We sell kitchen hand tools through supermarkets and household shops, and our range has no can opener.
We want a manual can opener for home cooks, including people with a weak grip.

1. It opens round food cans 65 to 153 mm across. Their double seams are 2.8 to 3.2 mm high and 1.1 to 1.5 mm thick. The tinplate lids are 0.18 to 0.25 mm thick and lie 3 to 5 mm below the rim.
2. Allow 300 N at the cutting edge to pierce a lid. The hand should squeeze with no more than 80 N to do it.
3. Allow a pull of 150 N along the rim to drive the cut. Turning the tool by hand should then take no more than 1.5 N m, and an 83 mm can no more than 6 turns.
4. A strong user's squeeze of 300 N, or 4 N m of turning, must not damage it.
5. It still cuts cleanly after 1,500 cans.
6. It also opens bottles with 26 mm crown caps (29 mm across as crimped, 6 mm high), and hangs on a 5 mm hook.
7. It fits a drawer space of 220 x 100 x 55 mm and weighs no more than 280 g. While it cuts round the can, the handles measure no more than 95 mm over their outsides.
8. It is washed by hand, meets salt and acid food, and must not rust. The handles must hold well in wet hands.
9. We need 300,000 a year, at a middle price. The maker stamps metal and moulds plastic. There is money for at most four plastic moulds, and no labour for adjusting single tools.

---

## What the can and the hand demand

The lid is cut just inside the seam. The tool must therefore hold the seam from below, press on it from above and push an edge through the lid beside it. The deepest lid has its underside 5 + 0.25 = 5.25 mm below the rim, so the edge must reach further than that.

Four loads size the pieces:

- Piercing: 300 N at the edge.
- Driving: 150 N along the rim.
- A firm working squeeze, which I take as 100 N.
- Misuse: a squeeze of 300 N, or 4 N m at the knob.

## Crossed levers and two geared wheels

Two levers cross at a rivet, like pliers. One carries a toothed feed wheel that sits under the seam, the other a cutting wheel that comes down inside it. A knob turns the feed wheel, and a pair of gears turns the cutter the opposite way.

| Choice | Alternative | Why it loses |
|---|---|---|
| Rotating cutter, 19 mm | Fixed blade | 1,500 cans of 83 mm are 390 m of cut. A blade takes it all on one spot; the wheel spreads it over 60 mm of edge |
| Cutter axle leaning 24° | Axle square to the can's wall | On a 65 mm can, a flat disc reaching 5.4 mm down must stand about 1.2 mm off the curved wall, and a thin seam could slip off the feed wheel |
| Cutter 17 mm from the rivet | 30 mm | Piercing takes 300 × 30 / 95 = 95 N, over the limit |
| Feed wheel, 16 mm | 14 mm | It saves only 150 N × 1 mm = 0.15 N m, and needs 5.9 turns, over the limit of 6 if the wheel slips a little |
| One grip for both sides | Left and right grips | With core, skin and knob, that makes five moulds |
| Separate head plate | Window cut in the feed lever | The rim guide, unfolded, would reach into the bottle lip |

With the hand 95 mm from the rivet, piercing takes 300 × 17 / 95 = 54 N. The working squeeze clamps the seam with up to 100 × 95 / 17 = 560 N.

## Holding a seam 1.1 mm thick

The cutter's edge passes the feed wheel's teeth by 3 mm, 0.6 mm behind the wheel's rear face. Its inner bevel is ground at 28°: the axle's 24° plus the 4° by which the seam's inner wall leans. The bevel therefore lies along that wall and keeps the seam on the teeth.

The cutter gear's hub is coned by the axle's angle, so it presses squarely on top of the seam. With the handles closed it stands 2.4 mm from the feed wheel. The edge thus reaches 2.4 + 3 = 5.4 mm below the rim.

Both gears have 12 teeth on a 17 mm pitch circle. The teeth are long, to stay in mesh as the seam's height changes. A tab on the head plate stops the cutter lever before they bottom.

## Keeping the tool level

The knob's torque tries to roll the tool along the rim. A guide bent from the feed lever rides on the seam, 14 mm from the wheels, and takes 1.5 N m / 0.014 m = 110 N. Its heel laps over the cutter lever's nose, which stops that lever from rocking while it cuts round the can. A lug on the feed lever bears on the can's wall.

Opening the handles by 40° parts the wheels by 8 mm, enough to lift the edge out of the can. There the cutter lever meets the bush's flange.

## Bottles and the hook

The plate's window is about 31 mm wide at its lower edge, for a 29 mm cap. The lip is thinned from 2 mm to about 1 mm to get under the skirt. A 6.5 mm notch at the top of the window takes the hook.

## Pieces and how they are made

At 300,000 a year, dies, heading tools and moulds pay for themselves.

| Piece | Material | Process | What it asks of the shape |
|---|---|---|---|
| Head plate, 2 mm | 420 stainless, 50 HRC | Progressive die, harden, grind lip | Bend radii of 1.5 thicknesses |
| Feed lever, 2.5 mm | 420, 50 HRC | Progressive die, harden | The same radii, with flats between bends |
| Cutter lever, 2.5 mm | 420, 50 HRC | Blank, draw boss, pierce, harden | Sloping boss walls, wide radii |
| Drive gear | 420, hardened | Blank | Coarse teeth, rounded corners |
| Feed wheel | 420, hardened | Blank, countersink, hob in a stack | Straight teeth, left sharp |
| Cutter gear | 420, hardened | Metal injection moulding | Teeth and hub that taper one way |
| Cutting wheel | 420, 53 HRC | Blank, harden, grind | Flat disc, no hub |
| Rivet, shaft, stud | 304 stainless | Cold heading | Steps without undercuts, tails soft enough to peen |
| Bush | Phosphor bronze | Cold forming | Thin end to flare |
| Knob | PP, 30% glass | Moulded round the shaft's head | Cored back, 1° draft |
| Inlay, 0.4 mm | 304 | Blank, shallow draw | Tabs to fold |
| Grip core and skin | PP and TPE | Two-shot moulding | One tapered bore, skin ending at a step |

Two parts are bought: a 7 x 13 x 1 mm shim washer under the knob, and a 3.7 x 11 x 0.8 mm washer that retains the cutter. The headed, cold-formed and metal-injection-moulded pieces must be ordered from specialists.

The grips are pressed on. Each bore is 2.4 mm high at its lands for a 2.5 mm tang, and barbs on the tang's edges bite into its sides.

## Order of assembly

1. Mould the knob on the shaft and the skins on the cores.
2. Lay the head plate on the feed lever, push in the bush and flare it.
3. Lay feed wheel and drive gear in a nest, with the head and the shim washer over them. Grease the shaft, push it through and peen its tail. A hole in the knob's face lets an anvil back the shaft's head.
4. Peen the stud into the cutter lever. Add cutter gear, cutting wheel and washer, and peen the other end.
5. Slide the cutter lever in from the side, under the guide's heel, and set the rivet.
6. Fit the inlay, fold its tabs under the knob's face and press on the grips.
7. Try each opener on a can with a 1.1 mm seam.

## Check against the brief

| Need | Verdict |
|---|---|
| 1. Cans | Not shown. Thin seams can slip, as told below, and the edge passes the deepest lid by only 5.4 − 5.25 = 0.15 mm; tolerances and wear must be summed against that, then tested |
| 2. Piercing squeeze | Met: 54 N with the handles nearly closed, about 59 N at the widest start, under 80 N |
| 3. Turning effort | Missed: 150 N × 8 mm = 1.2 N m, plus an estimated 0.35 to 0.6 N m of greased friction, is 1.55 to 1.8 N m |
| 3. Turns | Met: 83 / 16 = 5.2, under 6 |
| 4. Misuse | Not shown. The tang sees 300 N × 68 mm / 54 mm³ = 380 MPa, low for 420 at 50 HRC. The shaft's square end sees 1,680 N × 3.75 mm / 22 mm³ = 286 MPa from the feed wheel when bent across its corners, above the 210 MPa or so at which annealed 304 yields: it must be made harder or thicker. The gear teeth, also nearer their limits, must be worked out, and both tested |
| 5. Life | To be tested |
| 6. Crown caps | To be tested |
| 6. Hook | Met: 6.5 mm notch, 5 mm hook |
| 7. Drawer | Met: 200 x 90 x 47 mm, with the knob turned across, within 220 x 100 x 55 mm |
| 7. Mass | Met: 240 g of 280 g |
| 7. Handles while cutting round | Met: 76 mm closed, about 82 mm on a 3.2 mm seam; the limit is 95 mm |
| 8. Rust and wet grip | To be tested. Hardened 420 can pit in salt, and passivating isn't specified yet |
| 9. Moulds | Met: three of four |
| 9. Labour | Met: each tool is tried, none is adjusted |
| 9. Price | Not costed |

The missed turning effort holds up release. Friction in the bearings and on the seam must first come down to 1.5 − 1.2 = 0.3 N m, and the torque be measured on a can. The model doesn't yet have any change that lowers this friction.

These weak spots stay open:

- **Thin seams.** I estimate that a 1.1 mm seam holds until the gap beside it is 0.19 mm oversize, while the pieces can scatter by 0.26 mm. The trial on a can rejects the few that slip, but closer tolerances must bring the scatter under 0.19 mm.
- **Low seams.** On a 2.8 mm seam the stop takes over from the wheels at an estimated clamp of 200 N. Whether that always drives the can must be tested; if not, stop and gears must be redrawn to close further.
- **Guide height.** The guide is set for a 3 mm seam, so the tool tilts by just under 1° at either extreme. Both need a trial cut.
- **Slip.** With equal gears, the hub runs slower than the can and rubs on the seam, which adds to the turning effort and must come down with it.
- **Wide start.** On a 3.2 mm seam, the edge meets a lid 3 mm down with the handle ends about 99 mm over their outsides, a long reach for a small hand. The buyer has yet to be asked if that will do.
- **No latch.** The hand holds the clamp through the whole cut. The squeeze this takes must be measured, and a latch added if it tires a weak grip.

design.py (build123d, millimetres) builds the pieces and their assembly, and ends with product, the parts list, where each made piece names the folder of its shop programs. Its other words: bodies: what moves as one, the first standing still; joins: how the copies of a body hold; joints: a tree, each at 0 in the pose drawn; holds_by: the pair that keeps a setting, or hand, or load; stops: copies that meet at the end of a range; couples: gears, screws, belts and cables; order: each copy with the way it comes from, and how far; show: about six seconds of the product at work; stands: false if it is held, hung or bolted down; set: formed after fitting; yearly: how many are made in a year; spec: the ratings, loads, sizes and flows of such a product.

FILE: design.py
"""Pliers-style can opener with a crank knob and a bottle opener."""
from functools import cache
from math import acos, atan, cos, degrees, pi, radians, sin, sqrt, tan

from build123d import *


# Plate, levers and grips are drawn about the pivot: x to the right, y to the tip, z to the knob side.
PIVOT_HEIGHT = 134
KNOB_AXIS, KNOB_ANGLE = (12, 17), 45
OPENING = 40  # swing of the handles, which parts the wheels by 8 mm
PLAY, RUN, DRAFT = 0.2, 0.1, 1  # play of formed faces, play in sized bores, moulded walls
BEND, K_FACTOR = 1.5, 0.43  # a bend's inside radius and its neutral layer, in thicknesses

# Head plate
PLATE_T = 2
PLATE_TIP, PLATE_CORNER, PLATE_ROLL = 66, 8, 0.4
PLATE_SIDE = [(0, -26.5), (10, -24), (18.5, -16.5), (23.5, -6), (25.5, 13), (24.2, 32), (21.7, 46), (17.2, 63.7)]
WINDOW_LOW, WINDOW_HIGH = (15.7, 40.5), (12, 57.8)  # takes a 26 mm crown cap (EN 17177), 29 across as crimped
WINDOW_BULGE, WINDOW_CORNER = 0.3, 2
LIP_ROOT, LIP_TOP, LIP_HOLLOW, LIP_BEVEL = 12.2, (10.3, 42.6), 0.3, 1.6
LIP_ANGLE = 35
NOTCH_W, NOTCH_TOP, NOTCH_CORNER = 6.5, 62, 0.8
TAB_W, TAB_ROOT, TAB_CUT, TAB_CORNER = 9, 37.7, 26.5, 1
TAB_ANGLE = 52

# Levers: they cross at right angles; u runs along an arm or a tang, v across it
LEVER_T = 2.5
ARM_LOW, ARM_HIGH, ARM_CORNER = -7.8, 12.4, 2
SHOULDER_U, NECK_U, NECK_V, THROAT_U = 20.5, 28.8, 6, 30
STEP_ANGLE = 30
TANG_AT, TANG_LEAN, TANG_L, TANG_W, TANG_TAPER, TANG_ROOT = (21.3, -27), 4, 70, 11.4, 1, -6
BARBS, BARB_L, BARB_LAND, BARB_H = (21, 37, 53), 3.5, 1, 0.4
EYE_CORNER, LUG_X, LUG_W, LUG_PROUD, LUG_CORNER = 5, 25.3, 8, 0.3, 2
GUIDE_Y, GUIDE_END = 32, -19  # the rim guide reaches a 65 mm can's seam, and clears the neck of a bottle in the window
GUIDE_ROOT, GUIDE_W, KEEPER_X, GUIDE_CORNER = (5.5, 14), 5, -9.5, 1.5
JAW_LEFT, JAW_RIGHT, JAW_TOP, JAW_CORNER, NOSE_TOP, NOSE_CORNER = -21, 4.5, 26, 5, 36, 1.5
TILT, BOSS_D, BOSS_SLOPE = 24, 15.2, 45

# Pivot rivet; a head is (diameter, height)
RIVET_HOLE, PIVOT_HOLE, RIVET_HEAD, RIVET_PEEN = 6, 8, (12, 2), (9, 1.5)

# Bush, shaft and feed wheel
BORE, BUSH_D, FLANGE_D, FLANGE_T, BUSH_PEEN, LEAD_IN = 7, 9, 13, 4.8, (11.5, 1), 0.4
THRUST_WASHER = (7, 13, 1)  # DIN 988 shim ring
SHAFT_HEAD, HEAD_AF, DRIVE_AF = (10.5, 7), 8.5, 5.6
FEED_D, FEED_T, FEED_TEETH, FEED_BITE, FEED_LANDS, FEED_SINK = 16, 2.5, 30, 1.1, (0.15, 0.4), 8.5

# Gears, 1:1. Pitch circles and backlash hold on a can; the long teeth go 0.45 deeper at the stop.
TEETH, PITCH_D, PRESSURE_ANGLE, DEDENDUM, BACKLASH, GEAR_T, GEAR_CORNER = 12, 17, 22.5, 2.2, 0.55, 2.5, 0.4
DRIVE_TIP_D, CUTTER_TIP_D, PITCH_Z = 19.8, (20.8, 19.2), 1.6  # the cutter gear's cone has the pitch diameter at PITCH_Z

# Cutter, for the double seam of a food can (ISO 90-1), 2.8 to 3.2 high and 1.1 to 1.5 thick.
# The stop leaves the seam less than its height, by the bearings' play and the bite of the feed wheel.
RIM_H, RIM_GAP, RIM_LEAN = 3, 2.4, 4  # the seam's inner wall leans by RIM_LEAN
OVERLAP, THROAT = 3, 0.6  # the edge passes the feed wheel's teeth by OVERLAP, at THROAT from its face
CUTTER_D, CUTTER_FACE_D, CUTTER_T, EDGE_Z, INNER_BEVEL = 19, 14, 2.5, 1.8, TILT + RIM_LEAN
HUB_L, HUB_AF, END_PLAY = 5.1, 7.6, 0.15
STUD_D, STUD_COLLAR, STUD_PEEN, RETAINER_PEEN = 6, (10, 2.5), (8, 1.3), (5.5, 1)
RETAINER = (3.7, 11, 0.8)  # ISO 7093 M3.5 washer

# Knob and inlay; a plan is length, width, and the radii of sides, ends (0: straight) and corners
KNOB_PLAN, KNOB_EDGE = (80, 23, 170, 21, 4.5), 3
INLAY_PLAN, INLAY_EDGE, INLAY_GAP = (54.5, 13, 185, 0, 2.8), 1.2, 0.2
KNOB_H, WING_Z, WING_EDGE, CROWN = 22, 6, 1.2, 300
KNOB_WALL, KNOB_TOP, KNOB_HUB, RIB_T, RIB_X, RIB_Z = 2.5, 3.2, 14, 1.1, 17, 10
ANVIL_HOLE, HEAD_COVER = 7, 1
RECESS, INLAY_T, CLIP_W, CLIP_L, CLIP_SLOT = 1.2, 0.4, 3, 2.2, 1

# Grip
GRIP_ROWS = [(-4, 11, 31.2, 10), (-10, 10, 31.3, 11), (-17, 9, 31.3, 12), (-24, 8.6, 30.5, 13), (-30, 9.4, 30.7, 13.5),
             (-36, 10.3, 31.5, 14), (-42, 11.2, 32.9, 14.5), (-49, 11.9, 33.7, 15), (-62, 13.3, 35, 15), (-77, 14.6, 36.2, 15),
             (-92, 15.5, 37, 15), (-106, 16.1, 37.6, 15), (-117, 16.4, 37.8, 15), (-124, 16.5, 37.9, 15), (-128, 16.5, 37.9, 15)]
HORN, HORN_TIP, RIM_EDGE, RIM_CROWN = (26.6, -6.8), 2.4, 1.6, (3, 9)
SCOOP = [(25.3, -15), (22.4, -24), (18, -26.9), (13, -24.6), (7, -22.5)]
SEAM = [(7, -30), (15.4, -35.6), (20, -36.9), (24.1, -35), (27.1, -29.8), (29.2, -23.3), (33, -18)]
RIDGE, RIDGE_CORNER = [(25.4, -8.5), (28, -8.5), (26, -27), (22.6, -26)], 0.8
RIDGE_T, SKIN_T, POCKET, POCKET_END = 5, 2, (11, 6.5), (8, -1.8, 0)
SLOT_START, SLOT_END, SLOT_T, SLOT_LAND, SLOT_ROOF, SLOT_SLOPE = -30, 102, 2.4, 1, (6.6, 4), 40
DRAIN_D, DRAIN_V = 3, -1.4

# Sizes and places that follow from those above
FEED_BACK = -PLATE_T - LEVER_T
CUTTER_FRONT = FEED_BACK - PLAY
CUTTER_BACK = CUTTER_FRONT - LEVER_T
GEAR_SEAT, KNOB_SEAT = FEED_BACK - FLANGE_T - RUN, BUSH_PEEN[1] + THRUST_WASHER[2] + PLAY
FEED_TIP, FEED_FACE = KNOB_AXIS[0] - FEED_D / 2, GEAR_SEAT - GEAR_T - FEED_T
FLANGE_Z = FEED_BACK - BEND * LEVER_T  # where the bends of spacing lug and rim guide end
LUG_START, LUG_LEG = LUG_X - (BEND + 1) * LEVER_T, FLANGE_Z - FEED_FACE + LUG_PROUD
GUIDE_START = GUIDE_Y - (BEND + 1) * LEVER_T
LIP_DROP = LIP_BEVEL * tan(radians(LIP_ANGLE))
HEAD_SEAT = KNOB_H - RECESS - HEAD_COVER - SHAFT_HEAD[1]
SHAFT_D, SHAFT_L, DRIVE_L = BORE - RUN, KNOB_SEAT + HEAD_SEAT - GEAR_SEAT, GEAR_T + FEED_T
TAPER = tan(radians(TILT))
HUB_D = CUTTER_D - 2 * ((RIM_GAP + OVERLAP) / cos(radians(TILT)) - EDGE_Z * TAPER)
STUD_L = STUD_COLLAR[1] + HUB_L + CUTTER_T + END_PLAY
ARM = Plane.XY.rotated((0, 0, -45))
TANG = Plane(Location(TANG_AT, TANG_LEAN - 90))
EDGE = Plane((FEED_TIP + OVERLAP, KNOB_AXIS[1], FEED_FACE - THROAT)).rotated((0, 180 - TILT, 0))
BOSS = Plane(Location(EDGE) * Pos(CUTTER_D / 2, 0, -STUD_COLLAR[1] - HUB_L - EDGE_Z))
UP = (Align.CENTER, Align.CENTER, Align.MIN)
DOWN = (Align.CENTER, Align.CENTER, Align.MAX)


def rounded(corners):
    """The face inside corners (x, y, radius)."""
    with BuildSketch() as face:
        with BuildLine():
            FilletPolyline([c[:2] for c in corners], radius=[c[2] for c in corners], close=True)
        make_face()
    return face.sketch


def corner(frame, u, v, radius=0):
    point = frame.from_local_coords((u, v))
    return point.X, point.Y, radius


def squared(d, flats):
    """A round with four flats."""
    with BuildSketch() as face:
        Circle(d / 2)
        Rectangle(flats, flats, mode=Mode.INTERSECT)
    return face.sketch


def bend_length(t, angle):
    """What a bend takes of the flat."""
    return radians(angle) * t * (BEND + K_FACTOR)


def step_sizes(t, rise, angle):
    """Of a step in sheet: the flat between its two bends, its run, and how much it shortens the piece."""
    a, radii = radians(angle), (2 * BEND + 1) * t
    flat = (rise - radii * (1 - cos(a))) / sin(a)
    run = radii * sin(a) + flat * cos(a)
    return flat, run, 2 * bend_length(t, angle) + flat - run


TAB_FLAT, TAB_RUN, TAB_LOSS = step_sizes(PLATE_T, -CUTTER_FRONT, TAB_ANGLE)
STEP_FLAT, STEP_RUN, STEP_LOSS = step_sizes(LEVER_T, LEVER_T + PLAY, STEP_ANGLE)


def step(t, flat, angle, width, end_width):
    """A step in sheet: it starts under z = 0 and runs down along x."""
    share = 1 / (2 + flat / bend_length(t, angle))
    widths = [width + s * (end_width - width) for s in (0, share, 1 - share, 1)]
    with BuildLine():
        down = JernArc((0, 0), (1, 0), (BEND + 1) * t, -angle)
        slope = PolarLine(down @ 1, flat, -angle)
        level = JernArc(slope @ 1, slope % 1, BEND * t, angle)
    with BuildPart() as part:
        for k, path in enumerate(Plane.XZ * line.edge() for line in (down, slope, level)):
            for end in (0, 1):
                with BuildSketch(Plane(path @ end, x_dir=(0, 1, 0), z_dir=path % end)):
                    Rectangle(widths[k + end], t, align=(Align.MIN, Align.MAX))
            sweep(path=path, multisection=True)
    return part.part


def plate_outline():
    with BuildSketch() as face:
        with BuildLine():
            side = Spline([(-x, y) for x, y in PLATE_SIDE[:0:-1]] + PLATE_SIDE)
            ThreePointArc(side @ 1, (0, PLATE_TIP), side @ 0)
        make_face()
        fillet(face.vertices(), PLATE_CORNER)
    return face.sketch


def window_outline():
    with BuildSketch() as face:
        with BuildLine():
            Polyline(LIP_TOP, (LIP_ROOT, WINDOW_LOW[1]), WINDOW_LOW)
            SagittaArc(WINDOW_LOW, WINDOW_HIGH, -WINDOW_BULGE)
            Line(WINDOW_HIGH, (0, WINDOW_HIGH[1]))
            mirror(about=Plane.YZ)
            SagittaArc(LIP_TOP, (-LIP_TOP[0], LIP_TOP[1]), LIP_HOLLOW)
        make_face()
        fillet([v for v in face.vertices() if round(abs(v.X), 1) in (WINDOW_LOW[0], WINDOW_HIGH[0])], WINDOW_CORNER)
        with Locations((0, NOTCH_TOP - NOTCH_W)):
            SlotOverall(2 * NOTCH_W, NOTCH_W, rotation=90)
        fillet(face.vertices().sort_by_distance((0, WINDOW_HIGH[1], 0))[:2], NOTCH_CORNER)
        fillet([v for v in face.vertices() if v.Y <= LIP_TOP[1] + PLAY and 1 < abs(v.X) <= LIP_ROOT + PLAY], TAB_CORNER)
    return face.sketch


def tab_outline(low, high):
    return rounded([(-TAB_W / 2, high, 0), (-TAB_W / 2, low, TAB_CORNER), (TAB_W / 2, low, TAB_CORNER), (TAB_W / 2, high, 0)])


def make_head_plate():
    with BuildPart() as plate:
        with BuildSketch():
            add(plate_outline())
            add(window_outline(), mode=Mode.SUBTRACT)
        extrude(amount=-PLATE_T)
        fillet(plate.faces().sort_by(Axis.Z)[-1].edges(), PLATE_ROLL)
        # The lip is thinned to get under a crown cap.
        with BuildSketch(Plane.YZ):
            Polygon((LIP_TOP[1] - LIP_BEVEL, 0), (LIP_TOP[1], -LIP_DROP), (LIP_TOP[1], 0), align=None)
        extrude(amount=LIP_ROOT, both=True, mode=Mode.SUBTRACT)
        # The lanced tab steps back into the cutter lever's plane, and stops its nose before the gears bottom.
        with BuildSketch():
            add(tab_outline(TAB_CUT, TAB_ROOT))
        extrude(amount=-PLATE_T, mode=Mode.SUBTRACT)
        fillet(plate.edges(Select.LAST).group_by(Axis.Z)[-1].sort_by(Axis.Y)[:-1], PLATE_ROLL)
        with Locations(Location((-TAB_W / 2, TAB_ROOT), -90)):
            add(step(PLATE_T, TAB_FLAT, TAB_ANGLE, TAB_W, TAB_W))
        with BuildSketch(Plane.XY.offset(CUTTER_FRONT)):
            add(tab_outline(TAB_CUT + TAB_LOSS, TAB_ROOT - TAB_RUN))
        extrude(amount=-PLATE_T)
        Hole(RIVET_HOLE / 2)
        with Locations(KNOB_AXIS):
            Hole(BUSH_D / 2)
    return plate.part


def tang_half(u):
    return TANG_W / 2 - u * tan(radians(TANG_TAPER))


def handle_corners():
    """The right-hand lever from its inner edge, round the barbed tang, to its shoulder."""
    barb = ((0, 0), (0, BARB_H), (BARB_LAND, BARB_H), (BARB_L, 0))
    edge = [(u - BARB_L / 2 + along, out, 0) for u in BARBS for along, out in barb] + [(TANG_L, 0, ARM_CORNER)]
    inner = [corner(TANG, u, -tang_half(u) - out, r) for u, out, r in edge]
    outer = [corner(TANG, u, tang_half(u) + out, r) for u, out, r in edge[::-1] + [(TANG_ROOT, 0, ARM_CORNER)]]
    return [corner(ARM, THROAT_U, ARM_LOW, ARM_CORNER), *inner, *outer,
            corner(ARM, NECK_U, NECK_V), corner(ARM, SHOULDER_U, ARM_HIGH, ARM_CORNER)]


def feed_lever_corners(lug_x, guide_y):
    """The left-hand lever, with its spacing lug out to lug_x and the root of its rim guide up to guide_y."""
    low, high, side = KNOB_AXIS[1] - LUG_W / 2, KNOB_AXIS[1] + LUG_W / 2, LUG_START - LEVER_T / 5
    tip, (left, right), top = LUG_CORNER if lug_x > LUG_START else 0, GUIDE_ROOT, GUIDE_START - LEVER_T / 5
    eye = [(left, left + sqrt(2) * ARM_HIGH, EYE_CORNER), (left, guide_y, 0), (right, guide_y, 0), (right, top, 0), (side, top, LUG_CORNER),
           (side, high, 0), (lug_x, high, tip), (lug_x, low, tip), (side, low, 0), (side, side + sqrt(2) * ARM_LOW, EYE_CORNER)]
    return [(-x, y, r) for x, y, r in handle_corners()] + eye


def guide_outline():
    """The rim guide in x and z. It reaches round the can's seam and rides on top of it; its heel laps over the cutter lever's nose."""
    (left, right), sole, web, lap = GUIDE_ROOT, FEED_TIP - RIM_H, FLANGE_Z - GUIDE_W, CUTTER_BACK - END_PLAY
    bent = [(right, FLANGE_Z, 0), (left, FLANGE_Z, 0)]
    free = [(sole, lap), (KEEPER_X, lap), (KEEPER_X, web), (sole - GUIDE_W, GUIDE_END), (sole, GUIDE_END), (sole, web), (right, web)]
    return rounded(bent + [(x, z, GUIDE_CORNER) for x, z in free])


def make_feed_lever():
    along, start = -ARM.y_dir, NECK_U - STEP_RUN
    start_v = NECK_V + (ARM_HIGH - NECK_V) * STEP_RUN / (NECK_U - SHOULDER_U)
    with BuildPart() as lever:
        # The arm lies on the plate; the neck steps back, so that both tangs are in one plane.
        for z, u, keep in ((-PLATE_T, start, Keep.BOTTOM), (CUTTER_FRONT, NECK_U, Keep.TOP)):
            with BuildSketch(Plane.XY.offset(z)):
                add(rounded(feed_lever_corners(LUG_START, GUIDE_START)))
                split(bisect_by=Plane(along * u, z_dir=along), keep=keep)
            extrude(amount=-LEVER_T)
        neck = step(LEVER_T, STEP_FLAT, STEP_ANGLE, start_v - ARM_LOW, NECK_V - ARM_LOW)
        mirror(ARM * Pos(start, ARM_LOW, -PLATE_T) * neck, about=Plane.YZ)
        # The spacing lug bears on the can's wall
        revolve(lever.faces().sort_by(Axis.X)[-1], Axis((LUG_START, 0, FLANGE_Z), (0, 1, 0)), 90)
        extrude(lever.faces().filter_by(Plane.XY).sort_by(Axis.X)[-1], LUG_LEG, dir=(0, 0, -1))
        fillet(lever.edges().filter_by(Axis.X).group_by(Axis.Z)[0], LUG_CORNER)
        # The rim guide takes the knob's torque and keeps the tool level on the can
        revolve(lever.faces().sort_by(Axis.Y)[-1], Axis((0, GUIDE_START, FLANGE_Z), (-1, 0, 0)), 90)
        with BuildSketch(Plane.XZ.offset(-GUIDE_Y)):
            add(guide_outline())
        extrude(amount=LEVER_T)
        Hole(RIVET_HOLE / 2)
        with Locations(KNOB_AXIS):
            Hole(BUSH_D / 2)
    return lever.part


def boss_form(inset):
    """All that lies in front of the cutter lever's back (inset 0) or of its front (inset LEVER_T)."""
    slope, depth = radians(BOSS_SLOPE), 1.5 * BOSS_D
    top = BOSS_D / 2 - inset * tan(slope / 2)
    with BuildPart() as form:
        with Locations(BOSS.offset(-inset)):
            Cone(top + depth / tan(slope), top, depth, align=DOWN)
        fillet(form.edges().filter_by(GeomType.CIRCLE).sort_by(SortBy.RADIUS)[0], (BEND + 1) * LEVER_T - inset)
        with Locations((0, 0, CUTTER_BACK + inset)):
            Box(2 * PIVOT_HEIGHT, 2 * PIVOT_HEIGHT, 2 * depth, align=UP)
        fillet(form.faces().filter_by(Plane.XY).sort_by(Axis.Z)[0].inner_wires().edges(), BEND * LEVER_T + inset)
    return form.part


def cutter_lever_outline():
    nose = -(TAB_W + RUN) / 2
    jaw = [(JAW_RIGHT, sqrt(2) * ARM_HIGH - JAW_RIGHT, JAW_CORNER), (JAW_RIGHT, JAW_TOP, JAW_CORNER),
           (nose, JAW_TOP, NOSE_CORNER), (nose, NOSE_TOP, NOSE_CORNER),
           (JAW_LEFT, NOSE_TOP, JAW_CORNER), (JAW_LEFT, sqrt(2) * ARM_LOW - JAW_LEFT, JAW_CORNER)]
    with BuildSketch() as face:
        add(rounded(handle_corners() + jaw))
        # This seat meets the bush's flange when the handles are wide open
        seat = Vector(KNOB_AXIS).rotate(Axis.Z, -OPENING)
        SlotCenterPoint(seat - ARM.x_dir, seat, FLANGE_D + RUN, mode=Mode.SUBTRACT)
    return face.sketch


def make_cutter_lever():
    with BuildPart() as lever:
        with BuildSketch(Plane.XY.offset(-PLATE_T)):
            add(cutter_lever_outline())
        extrude(amount=-BOSS_D)
        # The drawn boss tilts the cutter toward the feed wheel
        add(boss_form(0), mode=Mode.INTERSECT)
        add(boss_form(LEVER_T), mode=Mode.SUBTRACT)
        Hole(PIVOT_HOLE / 2)
        with Locations(BOSS):
            Hole(STUD_D / 2)
    return lever.part


def button(d, h):
    """A low round-edged head that stands on z = 0."""
    with BuildPart() as head:
        Cylinder(d / 2, h, align=UP)
        fillet(head.edges().sort_by(Axis.Z)[-1], 0.8 * h)
    return head.part


def rivet_tail(hole, length, peen, peened):
    """A tail that stands on z = 0: swollen to its hole and peened over, or as headed."""
    with BuildPart() as tail:
        if peened:
            Cylinder(hole / 2, length, align=UP)
            with Locations((0, 0, length)):
                add(button(*peen))
        else:
            r = (hole - PLAY) / 2
            Cylinder(r, rivet_tail(hole, length, peen, True).volume / (pi * r * r), align=UP)
    return tail.part


def make_pivot_rivet(peened=True):
    """The cutter lever turns on the shoulder; the tail, below z = 0, clamps feed lever and head plate."""
    with BuildPart() as rivet:
        Cylinder((PIVOT_HOLE - PLAY) / 2, LEVER_T + PLAY, align=UP)
        with Locations((0, 0, LEVER_T + PLAY)):
            add(button(*RIVET_HEAD))
        add(rivet_tail(RIVET_HOLE, LEVER_T + PLATE_T, RIVET_PEEN, peened), rotation=(180, 0, 0))
    return rivet.part


def make_cutter_stud(peened=True):
    """The collar stands on the boss and takes the cutter's thrust and tipping moment; one tail holds it there, the other holds the retainer."""
    with BuildPart() as stud:
        Cylinder(STUD_COLLAR[0] / 2, STUD_COLLAR[1], align=UP)
        Cylinder((STUD_D - RUN) / 2, STUD_L, align=UP)
        fillet(stud.faces().filter_by(Plane.XY).sort_by(Axis.Z)[1].inner_wires().edges(), LEAD_IN)
        add(rivet_tail(STUD_D, LEVER_T, STUD_PEEN, peened), rotation=(180, 0, 0))
        with Locations((0, 0, STUD_L)):
            add(rivet_tail(RETAINER[0], RETAINER[2], RETAINER_PEEN, peened))
    return stud.part


def make_bush():
    """A hollow shoulder rivet: its end is flared and flattened over the head plate, and clamps that to the feed lever."""
    with BuildPart() as bush:
        Cylinder(FLANGE_D / 2, FLANGE_T, align=DOWN)
        add(rivet_tail(BUSH_D, LEVER_T + PLATE_T, BUSH_PEEN, True))
        Hole(BORE / 2)
        fillet(bush.faces().sort_by(Axis.Z)[-1].inner_wires().edges(), LEAD_IN)
    return bush.part


def make_washer(bore, outside, thickness):
    with BuildPart() as washer:
        Cylinder(outside / 2, thickness, align=UP)
        Hole(bore / 2)
    return washer.part


def make_drive_shaft(peened=True):
    """The knob is moulded round the square head. The square tail, below z = 0, carries drive gear and feed wheel."""
    with BuildPart() as shaft:
        Cylinder(SHAFT_D / 2, SHAFT_L, align=UP)
        with BuildSketch(Plane.XY.offset(SHAFT_L)):
            add(squared(SHAFT_HEAD[0], HEAD_AF))
        extrude(amount=SHAFT_HEAD[1])
        if peened:
            # The tail swells tight in both wheels, and is peened flush so that the can's wall clears it.
            extrude(squared(SHAFT_D, DRIVE_AF), -DRIVE_L)
            with Locations((0, 0, -DRIVE_L)):
                Cone(FEED_SINK / 2, 0, FEED_SINK / 2, align=UP)
        else:
            tail = squared(SHAFT_D - PLAY, DRIVE_AF - PLAY)
            extrude(tail, (shaft.part.volume - make_drive_shaft().volume) / tail.area)
    return shaft.part

def gear_outline(tip_d, pressure, shift=0):
    """Involute teeth, the first on the x axis, with their profile shifted outward by shift."""
    pitch, tip = PITCH_D / 2, tip_d / 2
    base, thick = pitch * cos(pressure), pi * pitch / TEETH + 2 * shift * tan(pressure) - BACKLASH / 2

    def flank(r):
        roll = acos(base / r)
        return Vector(r, 0).rotate(Axis.Z, degrees(thick / PITCH_D + tan(pressure) - pressure - tan(roll) + roll))

    with BuildSketch() as tooth:
        with BuildLine():
            Line((0, 0), flank(base))
            ThreePointArc(flank(base), flank((base + tip) / 2), flank(tip))
            Line(flank(tip), (flank(tip).X, 0))
            mirror(about=Plane.XZ)
        make_face()
    with BuildSketch() as face:
        Circle(pitch - DEDENDUM + shift)
        with PolarLocations(0, TEETH):
            add(tooth.sketch)
        fillet(face.vertices().group_by(SortBy.DISTANCE, tol_digits=2)[0], GEAR_CORNER)
    return face.sketch


def make_drive_gear():
    with BuildPart() as gear:
        with BuildSketch() as face:
            add(gear_outline(DRIVE_TIP_D, radians(PRESSURE_ANGLE)))
            fillet(face.vertices().group_by(SortBy.DISTANCE, tol_digits=2)[-1], GEAR_CORNER)
            add(squared(SHAFT_D, DRIVE_AF), mode=Mode.SUBTRACT)
        extrude(amount=GEAR_T)
    return gear.part


def make_feed_wheel():
    teeth = [Vector(FEED_D / 2 - FEED_BITE * (k % 2), side * FEED_LANDS[k % 2] / 2).rotate(Axis.Z, 180 * k / FEED_TEETH)
             for k in range(2 * FEED_TEETH) for side in (-1, 1)]
    with BuildPart() as wheel:
        with BuildSketch():
            Polygon(*teeth, align=None)
            add(squared(SHAFT_D, DRIVE_AF), mode=Mode.SUBTRACT)
        extrude(amount=FEED_T)
        Cone(FEED_SINK / 2, 0, FEED_SINK / 2, align=UP, mode=Mode.SUBTRACT)
    return wheel.part


def make_cutter_gear():
    """Teeth and hub taper by the axle's tilt: the flanks lie on the drive gear's, and the hub presses squarely on the seam."""
    pressure = atan(tan(radians(PRESSURE_ANGLE)) * cos(radians(TILT)))
    with BuildPart() as gear:
        for z, tip_d in zip((0, GEAR_T), CUTTER_TIP_D):
            with BuildSketch(Plane.XY.offset(z)):
                add(gear_outline(tip_d, pressure, (PITCH_Z - z) * TAPER))
        loft(ruled=True)
        Cone(HUB_D / 2 + HUB_L * TAPER, HUB_D / 2, HUB_L, align=UP)
        # The square end carries the cutting wheel.
        with BuildSketch(Plane.XY.offset(HUB_L)):
            add(squared(HUB_D, HUB_AF))
        extrude(amount=CUTTER_T - RUN)
        Hole(STUD_D / 2)
        chamfer(gear.faces().sort_by(Axis.Z)[0].inner_wires().edges(), LEAD_IN)
    return gear.part


def make_cutting_wheel():
    """Two bevels meet in the edge; the inner one lies on the seam's inner wall, and keeps the seam on the feed wheel."""
    inner = CUTTER_D / 2 - EDGE_Z / tan(radians(INNER_BEVEL))
    with BuildPart() as wheel:
        with BuildSketch(Plane.XZ):
            Polygon((0, 0), (inner, 0), (CUTTER_D / 2, EDGE_Z), (CUTTER_FACE_D / 2, CUTTER_T), (0, CUTTER_T), align=None)
        revolve()
        extrude(squared(HUB_D + RUN, HUB_AF + RUN), CUTTER_T, mode=Mode.SUBTRACT)
    return wheel.part


def bar_outline(plan, inset):
    length, width, side_r, end_r, corner_r = plan
    with BuildSketch() as face:
        if end_r:
            SlotOverall(length - 2 * inset, 2 * (end_r - inset))
        else:
            Rectangle(length - 2 * inset, 2 * width)
        for side in (1, -1):
            with Locations((0, side * (side_r - width / 2))):
                Circle(side_r - inset, mode=Mode.INTERSECT)
        fillet(face.vertices(), corner_r - inset)
    return face.sketch


def under_crown(depth):
    """All that lies more than depth under the knob's arched face."""
    with BuildPart() as drum:
        with BuildSketch(Plane.XZ), Locations((0, KNOB_H - CROWN)):
            Circle(CROWN - depth)
        extrude(amount=KNOB_PLAN[1], both=True)
    return drum.part


def crowned(plan, inset, depth, edge, draft=0):
    """A bar that rises from the rim of the knob's wings to depth under its face, with a round top edge."""
    with BuildPart() as bar:
        for rise in (0, KNOB_H):
            with BuildSketch(Plane.XY.offset(WING_Z + rise)):
                add(bar_outline(plan, inset + rise * tan(radians(draft))))
        loft(ruled=True)
        add(under_crown(depth), mode=Mode.INTERSECT)
        fillet(bar.faces().sort_by(Axis.Z)[-1].edges(), edge)
    return bar.part


def knob_hub():
    height = KNOB_H - KNOB_WALL
    with BuildPart() as hub:
        Cone(KNOB_HUB / 2, KNOB_HUB / 2 + height * tan(radians(DRAFT)), height, align=UP)
    return hub.part


def solid_knob():
    with BuildPart() as knob:
        add(crowned(KNOB_PLAN, 0, 0, KNOB_EDGE, DRAFT))
        fillet(knob.faces().sort_by(Axis.Z)[0].edges(), WING_EDGE)
        add(knob_hub())
    return knob.part


def knob_recess():
    """The room for the inlay, and under it the hole through which an anvil backs the shaft's head."""
    with BuildPart() as recess:
        extrude(bar_outline(INLAY_PLAN, -INLAY_GAP), KNOB_H + RECESS)
        add(under_crown(RECESS), mode=Mode.SUBTRACT)
        with Locations((0, 0, KNOB_H)):
            Cylinder(ANVIL_HOLE / 2, RECESS + HEAD_COVER, align=DOWN)
    return recess.part


def knob_coring():
    """The hollow behind the knob's face, between hub and ribs, with the slots for the inlay's tabs."""
    with BuildPart() as coring:
        add(crowned(KNOB_PLAN, KNOB_WALL, KNOB_TOP, WING_EDGE, DRAFT))
        for x, size in ((0, (2 * RIB_X, RIB_T)), *((x, (RIB_T, KNOB_PLAN[1])) for x in (-RIB_X, 0, RIB_X))):
            with BuildSketch(Plane((x, 0, RIB_Z))):
                Rectangle(*size)
            extrude(amount=KNOB_H, taper=-DRAFT, mode=Mode.SUBTRACT)
        add(knob_hub(), mode=Mode.SUBTRACT)
        with BuildSketch(Plane.XY.offset(RIB_Z)), GridLocations(INLAY_PLAN[0] + 2 * INLAY_GAP - CLIP_SLOT, 0, 2, 1):
            Rectangle(CLIP_SLOT, CLIP_W + 2 * INLAY_GAP)
        extrude(amount=KNOB_H)
        add(under_crown(RECESS), mode=Mode.INTERSECT)
    return coring.part


def make_knob():
    with BuildPart() as knob:
        add(solid_knob())
        add(knob_coring(), mode=Mode.SUBTRACT)
        add(knob_recess(), mode=Mode.SUBTRACT)
        with Locations((0, 0, HEAD_SEAT - SHAFT_L)):
            add(make_drive_shaft(), mode=Mode.SUBTRACT)
    return knob.part


def inlay_form(inset):
    """The inlay's outside (inset 0) or inside (inset INLAY_T)."""
    return crowned(INLAY_PLAN, inset, inset - INLAY_T, INLAY_EDGE - inset)


def make_inlay(folded=True):
    x = (INLAY_PLAN[0] - INLAY_T) / 2
    face = KNOB_H - CROWN + sqrt(CROWN ** 2 - x ** 2)
    high, low = face - RECESS + INLAY_T / 2, face - KNOB_TOP - INLAY_T / 2
    with BuildPart() as inlay:
        add(inlay_form(0))
        add([inlay_form(INLAY_T), under_crown(RECESS)], mode=Mode.SUBTRACT)
        # A tab at each end is folded under the knob's face
        with BuildSketch(Plane.XZ):
            with BuildLine(mode=Mode.PRIVATE):
                tab = FilletPolyline((x, high), (x, low), (x - CLIP_L, low), radius=1.5 * INLAY_T)
                straight = PolarLine((x, high), tab.length, -90)
            trace(tab if folded else straight, INLAY_T)
            mirror(about=Plane.YZ)
        extrude(amount=CLIP_W / 2, both=True)
    return inlay.part


@cache
def grip_body(inset):
    """The grip's oval body with its domed end, inset under the surface."""
    rows = [(y, (a + b) / 2, (b - a) / 2 - inset, t / 2 - inset) for y, a, b, t in GRIP_ROWS]
    y, x, half_w, half_t = rows[-1]
    dome = PIVOT_HEIGHT + y - inset
    rows += [(y - dome * sin(a), x, half_w * cos(a), half_t * cos(a)) for a in map(radians, range(19, 90, 16))]
    with BuildPart() as body:
        for y, x, half_w, half_t in rows:
            with BuildSketch(Plane((x, y, 0), x_dir=(0, 0, -1), z_dir=(0, 1, 0))):
                Ellipse(half_t, half_w)
        loft()
    return body.part


def below(curve, y):
    """The face between a curve across the grip, from its inner side outward, and the level y."""
    reach = 2 * HORN[0]
    with BuildSketch() as face:
        with BuildLine():
            Spline(curve)
            Polyline(curve[0], (0, curve[0][1]), (0, y), (reach, y), (reach, curve[-1][1]), curve[-1])
        make_face()
    return face.sketch


def below_seam():
    with BuildPart() as block:
        extrude(below(SEAM, -PIVOT_HEIGHT - SKIN_T), GRIP_ROWS[-1][3], both=True)
    return block.part


@cache
def solid_core():
    drop, depth = RIM_CROWN
    with BuildSketch() as mouth:
        add(below([*SCOOP[::-1], HORN], 1.5 * SEAM[0][1]))
        fillet(mouth.vertices().sort_by_distance(HORN)[0], HORN_TIP)
    with BuildPart() as core:
        # Collar: the scooped mouth and the horn, with a crowned rim, and a ridge inside the horn
        loft([Pos(drop * abs(k), -drop * abs(k), depth * k) * mouth.sketch for k in (-1, 0, 1)])
        add(grip_body(0), mode=Mode.INTERSECT)
        fillet(core.faces().sort_by(SortBy.AREA)[-1].edges().filter_by(lambda e: e.bounding_box().min.Y > SEAM[1][1]), RIM_EDGE)
        extrude(rounded([(*p, RIDGE_CORNER) for p in RIDGE]), RIDGE_T / 2, both=True)
        # Below the seam the core steps in under the skin.
        add(below_seam(), mode=Mode.SUBTRACT)
        add(grip_body(SKIN_T) & Pos(0, SKIN_T / 2) * below_seam())
    return TANG.to_local_coords(core.part)


def tang_slot():
    """The tapered bore along x. Four lands grip the tang's faces; a pocket cores out the collar, and the end drains."""
    with BuildPart() as slot:
        for u, height in zip((SLOT_START, SLOT_END), SLOT_ROOF):
            with BuildSketch(Plane.YZ.offset(u)):
                side, rise = tang_half(u), (height - SLOT_T) / 2
                Rectangle(2 * side, SLOT_T)
                with Locations((0, SLOT_T / 2), Location((0, -SLOT_T / 2), 180)):
                    Trapezoid(2 * (side - SLOT_LAND), rise, SLOT_SLOPE, align=(Align.CENTER, Align.MIN))
        loft(ruled=True)
        with BuildSketch(Plane(POCKET_END, x_dir=(0, 1, 0), z_dir=(-1, 0, 0))):
            SlotOverall(*POCKET)
        extrude(amount=POCKET_END[0] - SLOT_START, taper=-DRAFT / 2)
        with BuildSketch(Plane.YZ.offset(SLOT_END)), Locations((DRAIN_V, 0)):
            Circle(DRAIN_D / 2)
        extrude(amount=3 * DRAIN_D, taper=DRAFT)
    return slot.part


def make_grip_core():
    with BuildPart() as core:
        add(solid_core())
        add(tang_slot(), mode=Mode.SUBTRACT)
    return core.part


def make_grip_skin():
    """The soft skin is of even thickness, and ends at the seam."""
    with BuildPart() as skin:
        add(TANG.to_local_coords(grip_body(0) & below_seam()))
        add([TANG.to_local_coords(grip_body(SKIN_T)), tang_slot()], mode=Mode.SUBTRACT)
    return skin.part


# The opener is upright, grips down, with the knob toward -y.
UPRIGHT = Location(Plane((0, 0, PIVOT_HEIGHT), x_dir=(1, 0, 0), z_dir=(0, -1, 0)))
SHAFT = UPRIGHT * Location(KNOB_AXIS, KNOB_ANGLE)
KNOB = SHAFT * Pos(0, 0, KNOB_SEAT)
AXLE = UPRIGHT * Location(BOSS)
CUTTER = AXLE * Pos(0, 0, STUD_COLLAR[1])
GRIPS = [UPRIGHT * Location((0, 0, CUTTER_FRONT - LEVER_T / 2), (0, turn, 0)) * Location(TANG) for turn in (180, 0)]

if __name__ == "__main__":
    grip_core, grip_skin = make_grip_core(), make_grip_skin()
    assembly = Compound(children=[
        UPRIGHT * make_head_plate(),  # Head plate-1
        UPRIGHT * make_feed_lever(),  # Feed lever-1
        UPRIGHT * make_cutter_lever(),  # Cutter lever-1
        UPRIGHT * Location((0, 0, FEED_BACK), (180, 0, 0)) * make_pivot_rivet(),  # Pivot rivet-1
        SHAFT * Pos(0, 0, FEED_BACK) * make_bush(),  # Bush-1
        SHAFT * Pos(0, 0, BUSH_PEEN[1]) * make_washer(*THRUST_WASHER),  # Thrust washer-1
        SHAFT * Pos(0, 0, GEAR_SEAT) * make_drive_shaft(),  # Drive shaft-1
        SHAFT * Pos(0, 0, GEAR_SEAT - GEAR_T) * make_drive_gear(),  # Drive gear-1
        SHAFT * Pos(0, 0, FEED_FACE) * make_feed_wheel(),  # Feed wheel-1
        KNOB * make_knob(),  # Knob-1
        KNOB * make_inlay(),  # Inlay-1
        AXLE * make_cutter_stud(),  # Cutter stud-1
        CUTTER * make_cutter_gear(),  # Cutter gear-1
        CUTTER * Pos(0, 0, HUB_L) * make_cutting_wheel(),  # Cutting wheel-1
        AXLE * Pos(0, 0, STUD_L) * make_washer(*RETAINER),  # Cutter washer-1
        *[place * grip_core for place in GRIPS],  # Grip core
        *[place * grip_skin for place in GRIPS],  # Grip skin
    ])

FRONT, BACK = (0, -1, 0), (0, 1, 0)
AXLE_WAY = Plane(AXLE).z_dir
TANG_WAYS = [Plane(place).x_dir for place in GRIPS]
STAINLESS, HARD_STAINLESS = "stainless steel 304", "stainless steel 420"

product = {
    "name": "Manual can opener",
    "yearly": 300000,
    "pieces": {
        # Plate and levers are hardened to 50 HRC, and bear a full squeeze of 300 N.
        "Head plate": {"folder": "head_plate", "material": HARD_STAINLESS, "finish": "polished stainless steel"},
        "Feed lever": {"folder": "feed_lever", "material": HARD_STAINLESS, "finish": "polished stainless steel"},
        "Cutter lever": {"folder": "cutter_lever", "material": HARD_STAINLESS, "finish": "polished stainless steel"},
        "Pivot rivet": {"folder": "pivot_rivet", "material": STAINLESS, "finish": "stainless steel", "set": True},
        "Bush": {"folder": "bush", "material": "phosphor bronze", "finish": "bronze", "set": True},
        "Thrust washer": {"bought": "DIN 988 shim washer 7x13x1", "material": STAINLESS, "finish": "stainless steel"},
        "Drive shaft": {"folder": "drive_shaft", "material": STAINLESS, "finish": "stainless steel", "set": True},
        "Drive gear": {"folder": "drive_gear", "material": HARD_STAINLESS, "finish": "stainless steel"},
        "Feed wheel": {"folder": "feed_wheel", "material": HARD_STAINLESS, "finish": "stainless steel"},
        "Knob": {"folder": "knob", "material": "PP-GF30", "finish": "#353535 plastic"},
        "Inlay": {"folder": "inlay", "material": STAINLESS, "finish": "brushed stainless steel", "set": True},
        "Cutter stud": {"folder": "cutter_stud", "material": STAINLESS, "finish": "stainless steel", "set": True},
        "Cutter washer": {"bought": "ISO 7093 washer 3.7x11x0.8", "material": STAINLESS, "finish": "stainless steel"},
        "Cutter gear": {"folder": "cutter_gear", "material": HARD_STAINLESS, "finish": "stainless steel"},
        "Cutting wheel": {"folder": "cutting_wheel", "material": HARD_STAINLESS, "finish": "stainless steel"},
        "Grip core": {"folder": "grip_core", "material": "PP", "finish": "#353535 plastic"},
        "Grip skin": {"folder": "grip_skin", "material": "TPE", "finish": "#383838 rubber"},
    },
    "bodies": {
        # The thrust washer is captive but free to turn; it is listed with what it sits on
        "head": ["Head plate-1", "Feed lever-1", "Pivot rivet-1", "Bush-1", "Thrust washer-1", "Grip core-1", "Grip skin-1"],
        "lever": ["Cutter lever-1", "Cutter stud-1", "Cutter washer-1", "Grip core-2", "Grip skin-2"],
        "crank": ["Knob-1", "Inlay-1", "Drive shaft-1", "Drive gear-1", "Feed wheel-1"],
        "cutter": ["Cutting wheel-1", "Cutter gear-1"],
    },
    "joins": [
        # Rivet, bush, shaft and stud go in with 0.2 of play, and are drawn as set: swollen to their holes.
        ["Pivot rivet-1", "Head plate-1", "stake"], ["Bush-1", "Head plate-1", "stake"],
        ["Knob-1", "Drive shaft-1", "overmould"], ["Drive shaft-1", "Feed wheel-1", "stake"], ["Inlay-1", "Knob-1", "stake"],
        ["Cutter stud-1", "Cutter lever-1", "stake"], ["Cutter stud-1", "Cutter washer-1", "stake"],
        # A press drives each grip on for good, and the tang's barbs bite into the sides of its slot.
        ["Feed lever-1", "Grip core-1", "press"], ["Cutter lever-1", "Grip core-2", "press"],
        ["Grip skin-1", "Grip core-1", "overmould"], ["Grip skin-2", "Grip core-2", "overmould"],
    ],
    # Rivet, shaft, stud and gears get food-grade grease at assembly.
    "joints": [
        {"name": "handles", "type": "hinge", "on": "head", "moves": "lever", "at": UPRIGHT.position, "axis": FRONT, "range": [0, OPENING], "holds_by": "hand"},
        {"name": "knob", "type": "hinge", "on": "head", "moves": "crank", "at": SHAFT.position, "axis": BACK},
        {"name": "cutter", "type": "hinge", "on": "lever", "moves": "cutter", "at": CUTTER.position, "axis": AXLE_WAY},
    ],
    "stops": [
        {"joint": "handles", "at": 0, "between": ["Cutter lever-1", "Head plate-1"]},
        {"joint": "handles", "at": OPENING, "between": ["Cutter lever-1", "Bush-1"]},
    ],
    # The gears mesh only while the handles are closed or on a can, and part as they open
    "couples": [{"follows": "cutter", "drive": "knob", "ratio": -1, "between": ["Cutter gear-1", "Drive gear-1"]}],
    # Drive gear and feed wheel wait in a nest for the shaft. Knob and skins are moulded in place, not slid on
    "order": [
        {"put": ["Feed lever-1"]},
        {"put": ["Head plate-1"], "from": FRONT, "travel": 20},
        *[{"put": [copy], "from": BACK, "travel": 25} for copy in ("Bush-1", "Drive gear-1", "Feed wheel-1")],
        {"put": ["Thrust washer-1"], "from": FRONT, "travel": 20},
        {"group": "crank", "steps": [{"put": ["Drive shaft-1"]}, {"put": ["Knob-1"], "from": FRONT, "travel": 30}]},
        {"put": ["@crank"], "from": FRONT, "travel": 45},
        {"group": "cutter lever", "steps": [
            {"put": ["Cutter lever-1"]},
            *[{"put": [copy], "from": AXLE_WAY, "travel": 30}
              for copy in ("Cutter stud-1", "Cutter gear-1", "Cutting wheel-1", "Cutter washer-1")]]},
        {"put": ["@cutter lever"], "path": [[-8, 0, 0], [0, 30, 0]]},
        {"put": ["Pivot rivet-1"], "from": BACK, "travel": 30},
        {"put": ["Inlay-1"], "from": FRONT, "travel": 15},
        *[move for k, way in enumerate(TANG_WAYS, 1) for move in (
            {"group": f"grip {k}", "steps": [{"put": [f"Grip core-{k}"]}, {"put": [f"Grip skin-{k}"], "from": way, "travel": 120}]},
            {"put": [f"@grip {k}"], "from": way, "travel": 100})],
    ],
    "show": [
        {"move": {"handles": OPENING}, "seconds": 1},
        {"move": {"handles": 0}, "seconds": 1},
        {"move": {"knob": 1080}, "seconds": 4, "steady": True},
    ],
    "stands": False,
    "spec": {
        "size": [None, None, 200],
        "grams": 240,
        "work": [{"drive": "knob", "by": "hand", "out": "cutter", "travel": 360, "newtons": 700}],
        # The rated squeeze, 95 from the rivet, clamps the seam between the wheels with 560 N.
        "loads": [{"joint": "handles", "newtons": 100}, {"joint": "knob", "newton_metres": 1.5},
                  {"on": "Cutting wheel-1", "newtons": 560, "way": [-1, 0, 0]}, {"on": "Feed wheel-1", "newtons": 560, "way": [1, 0, 0]}],
    },
}
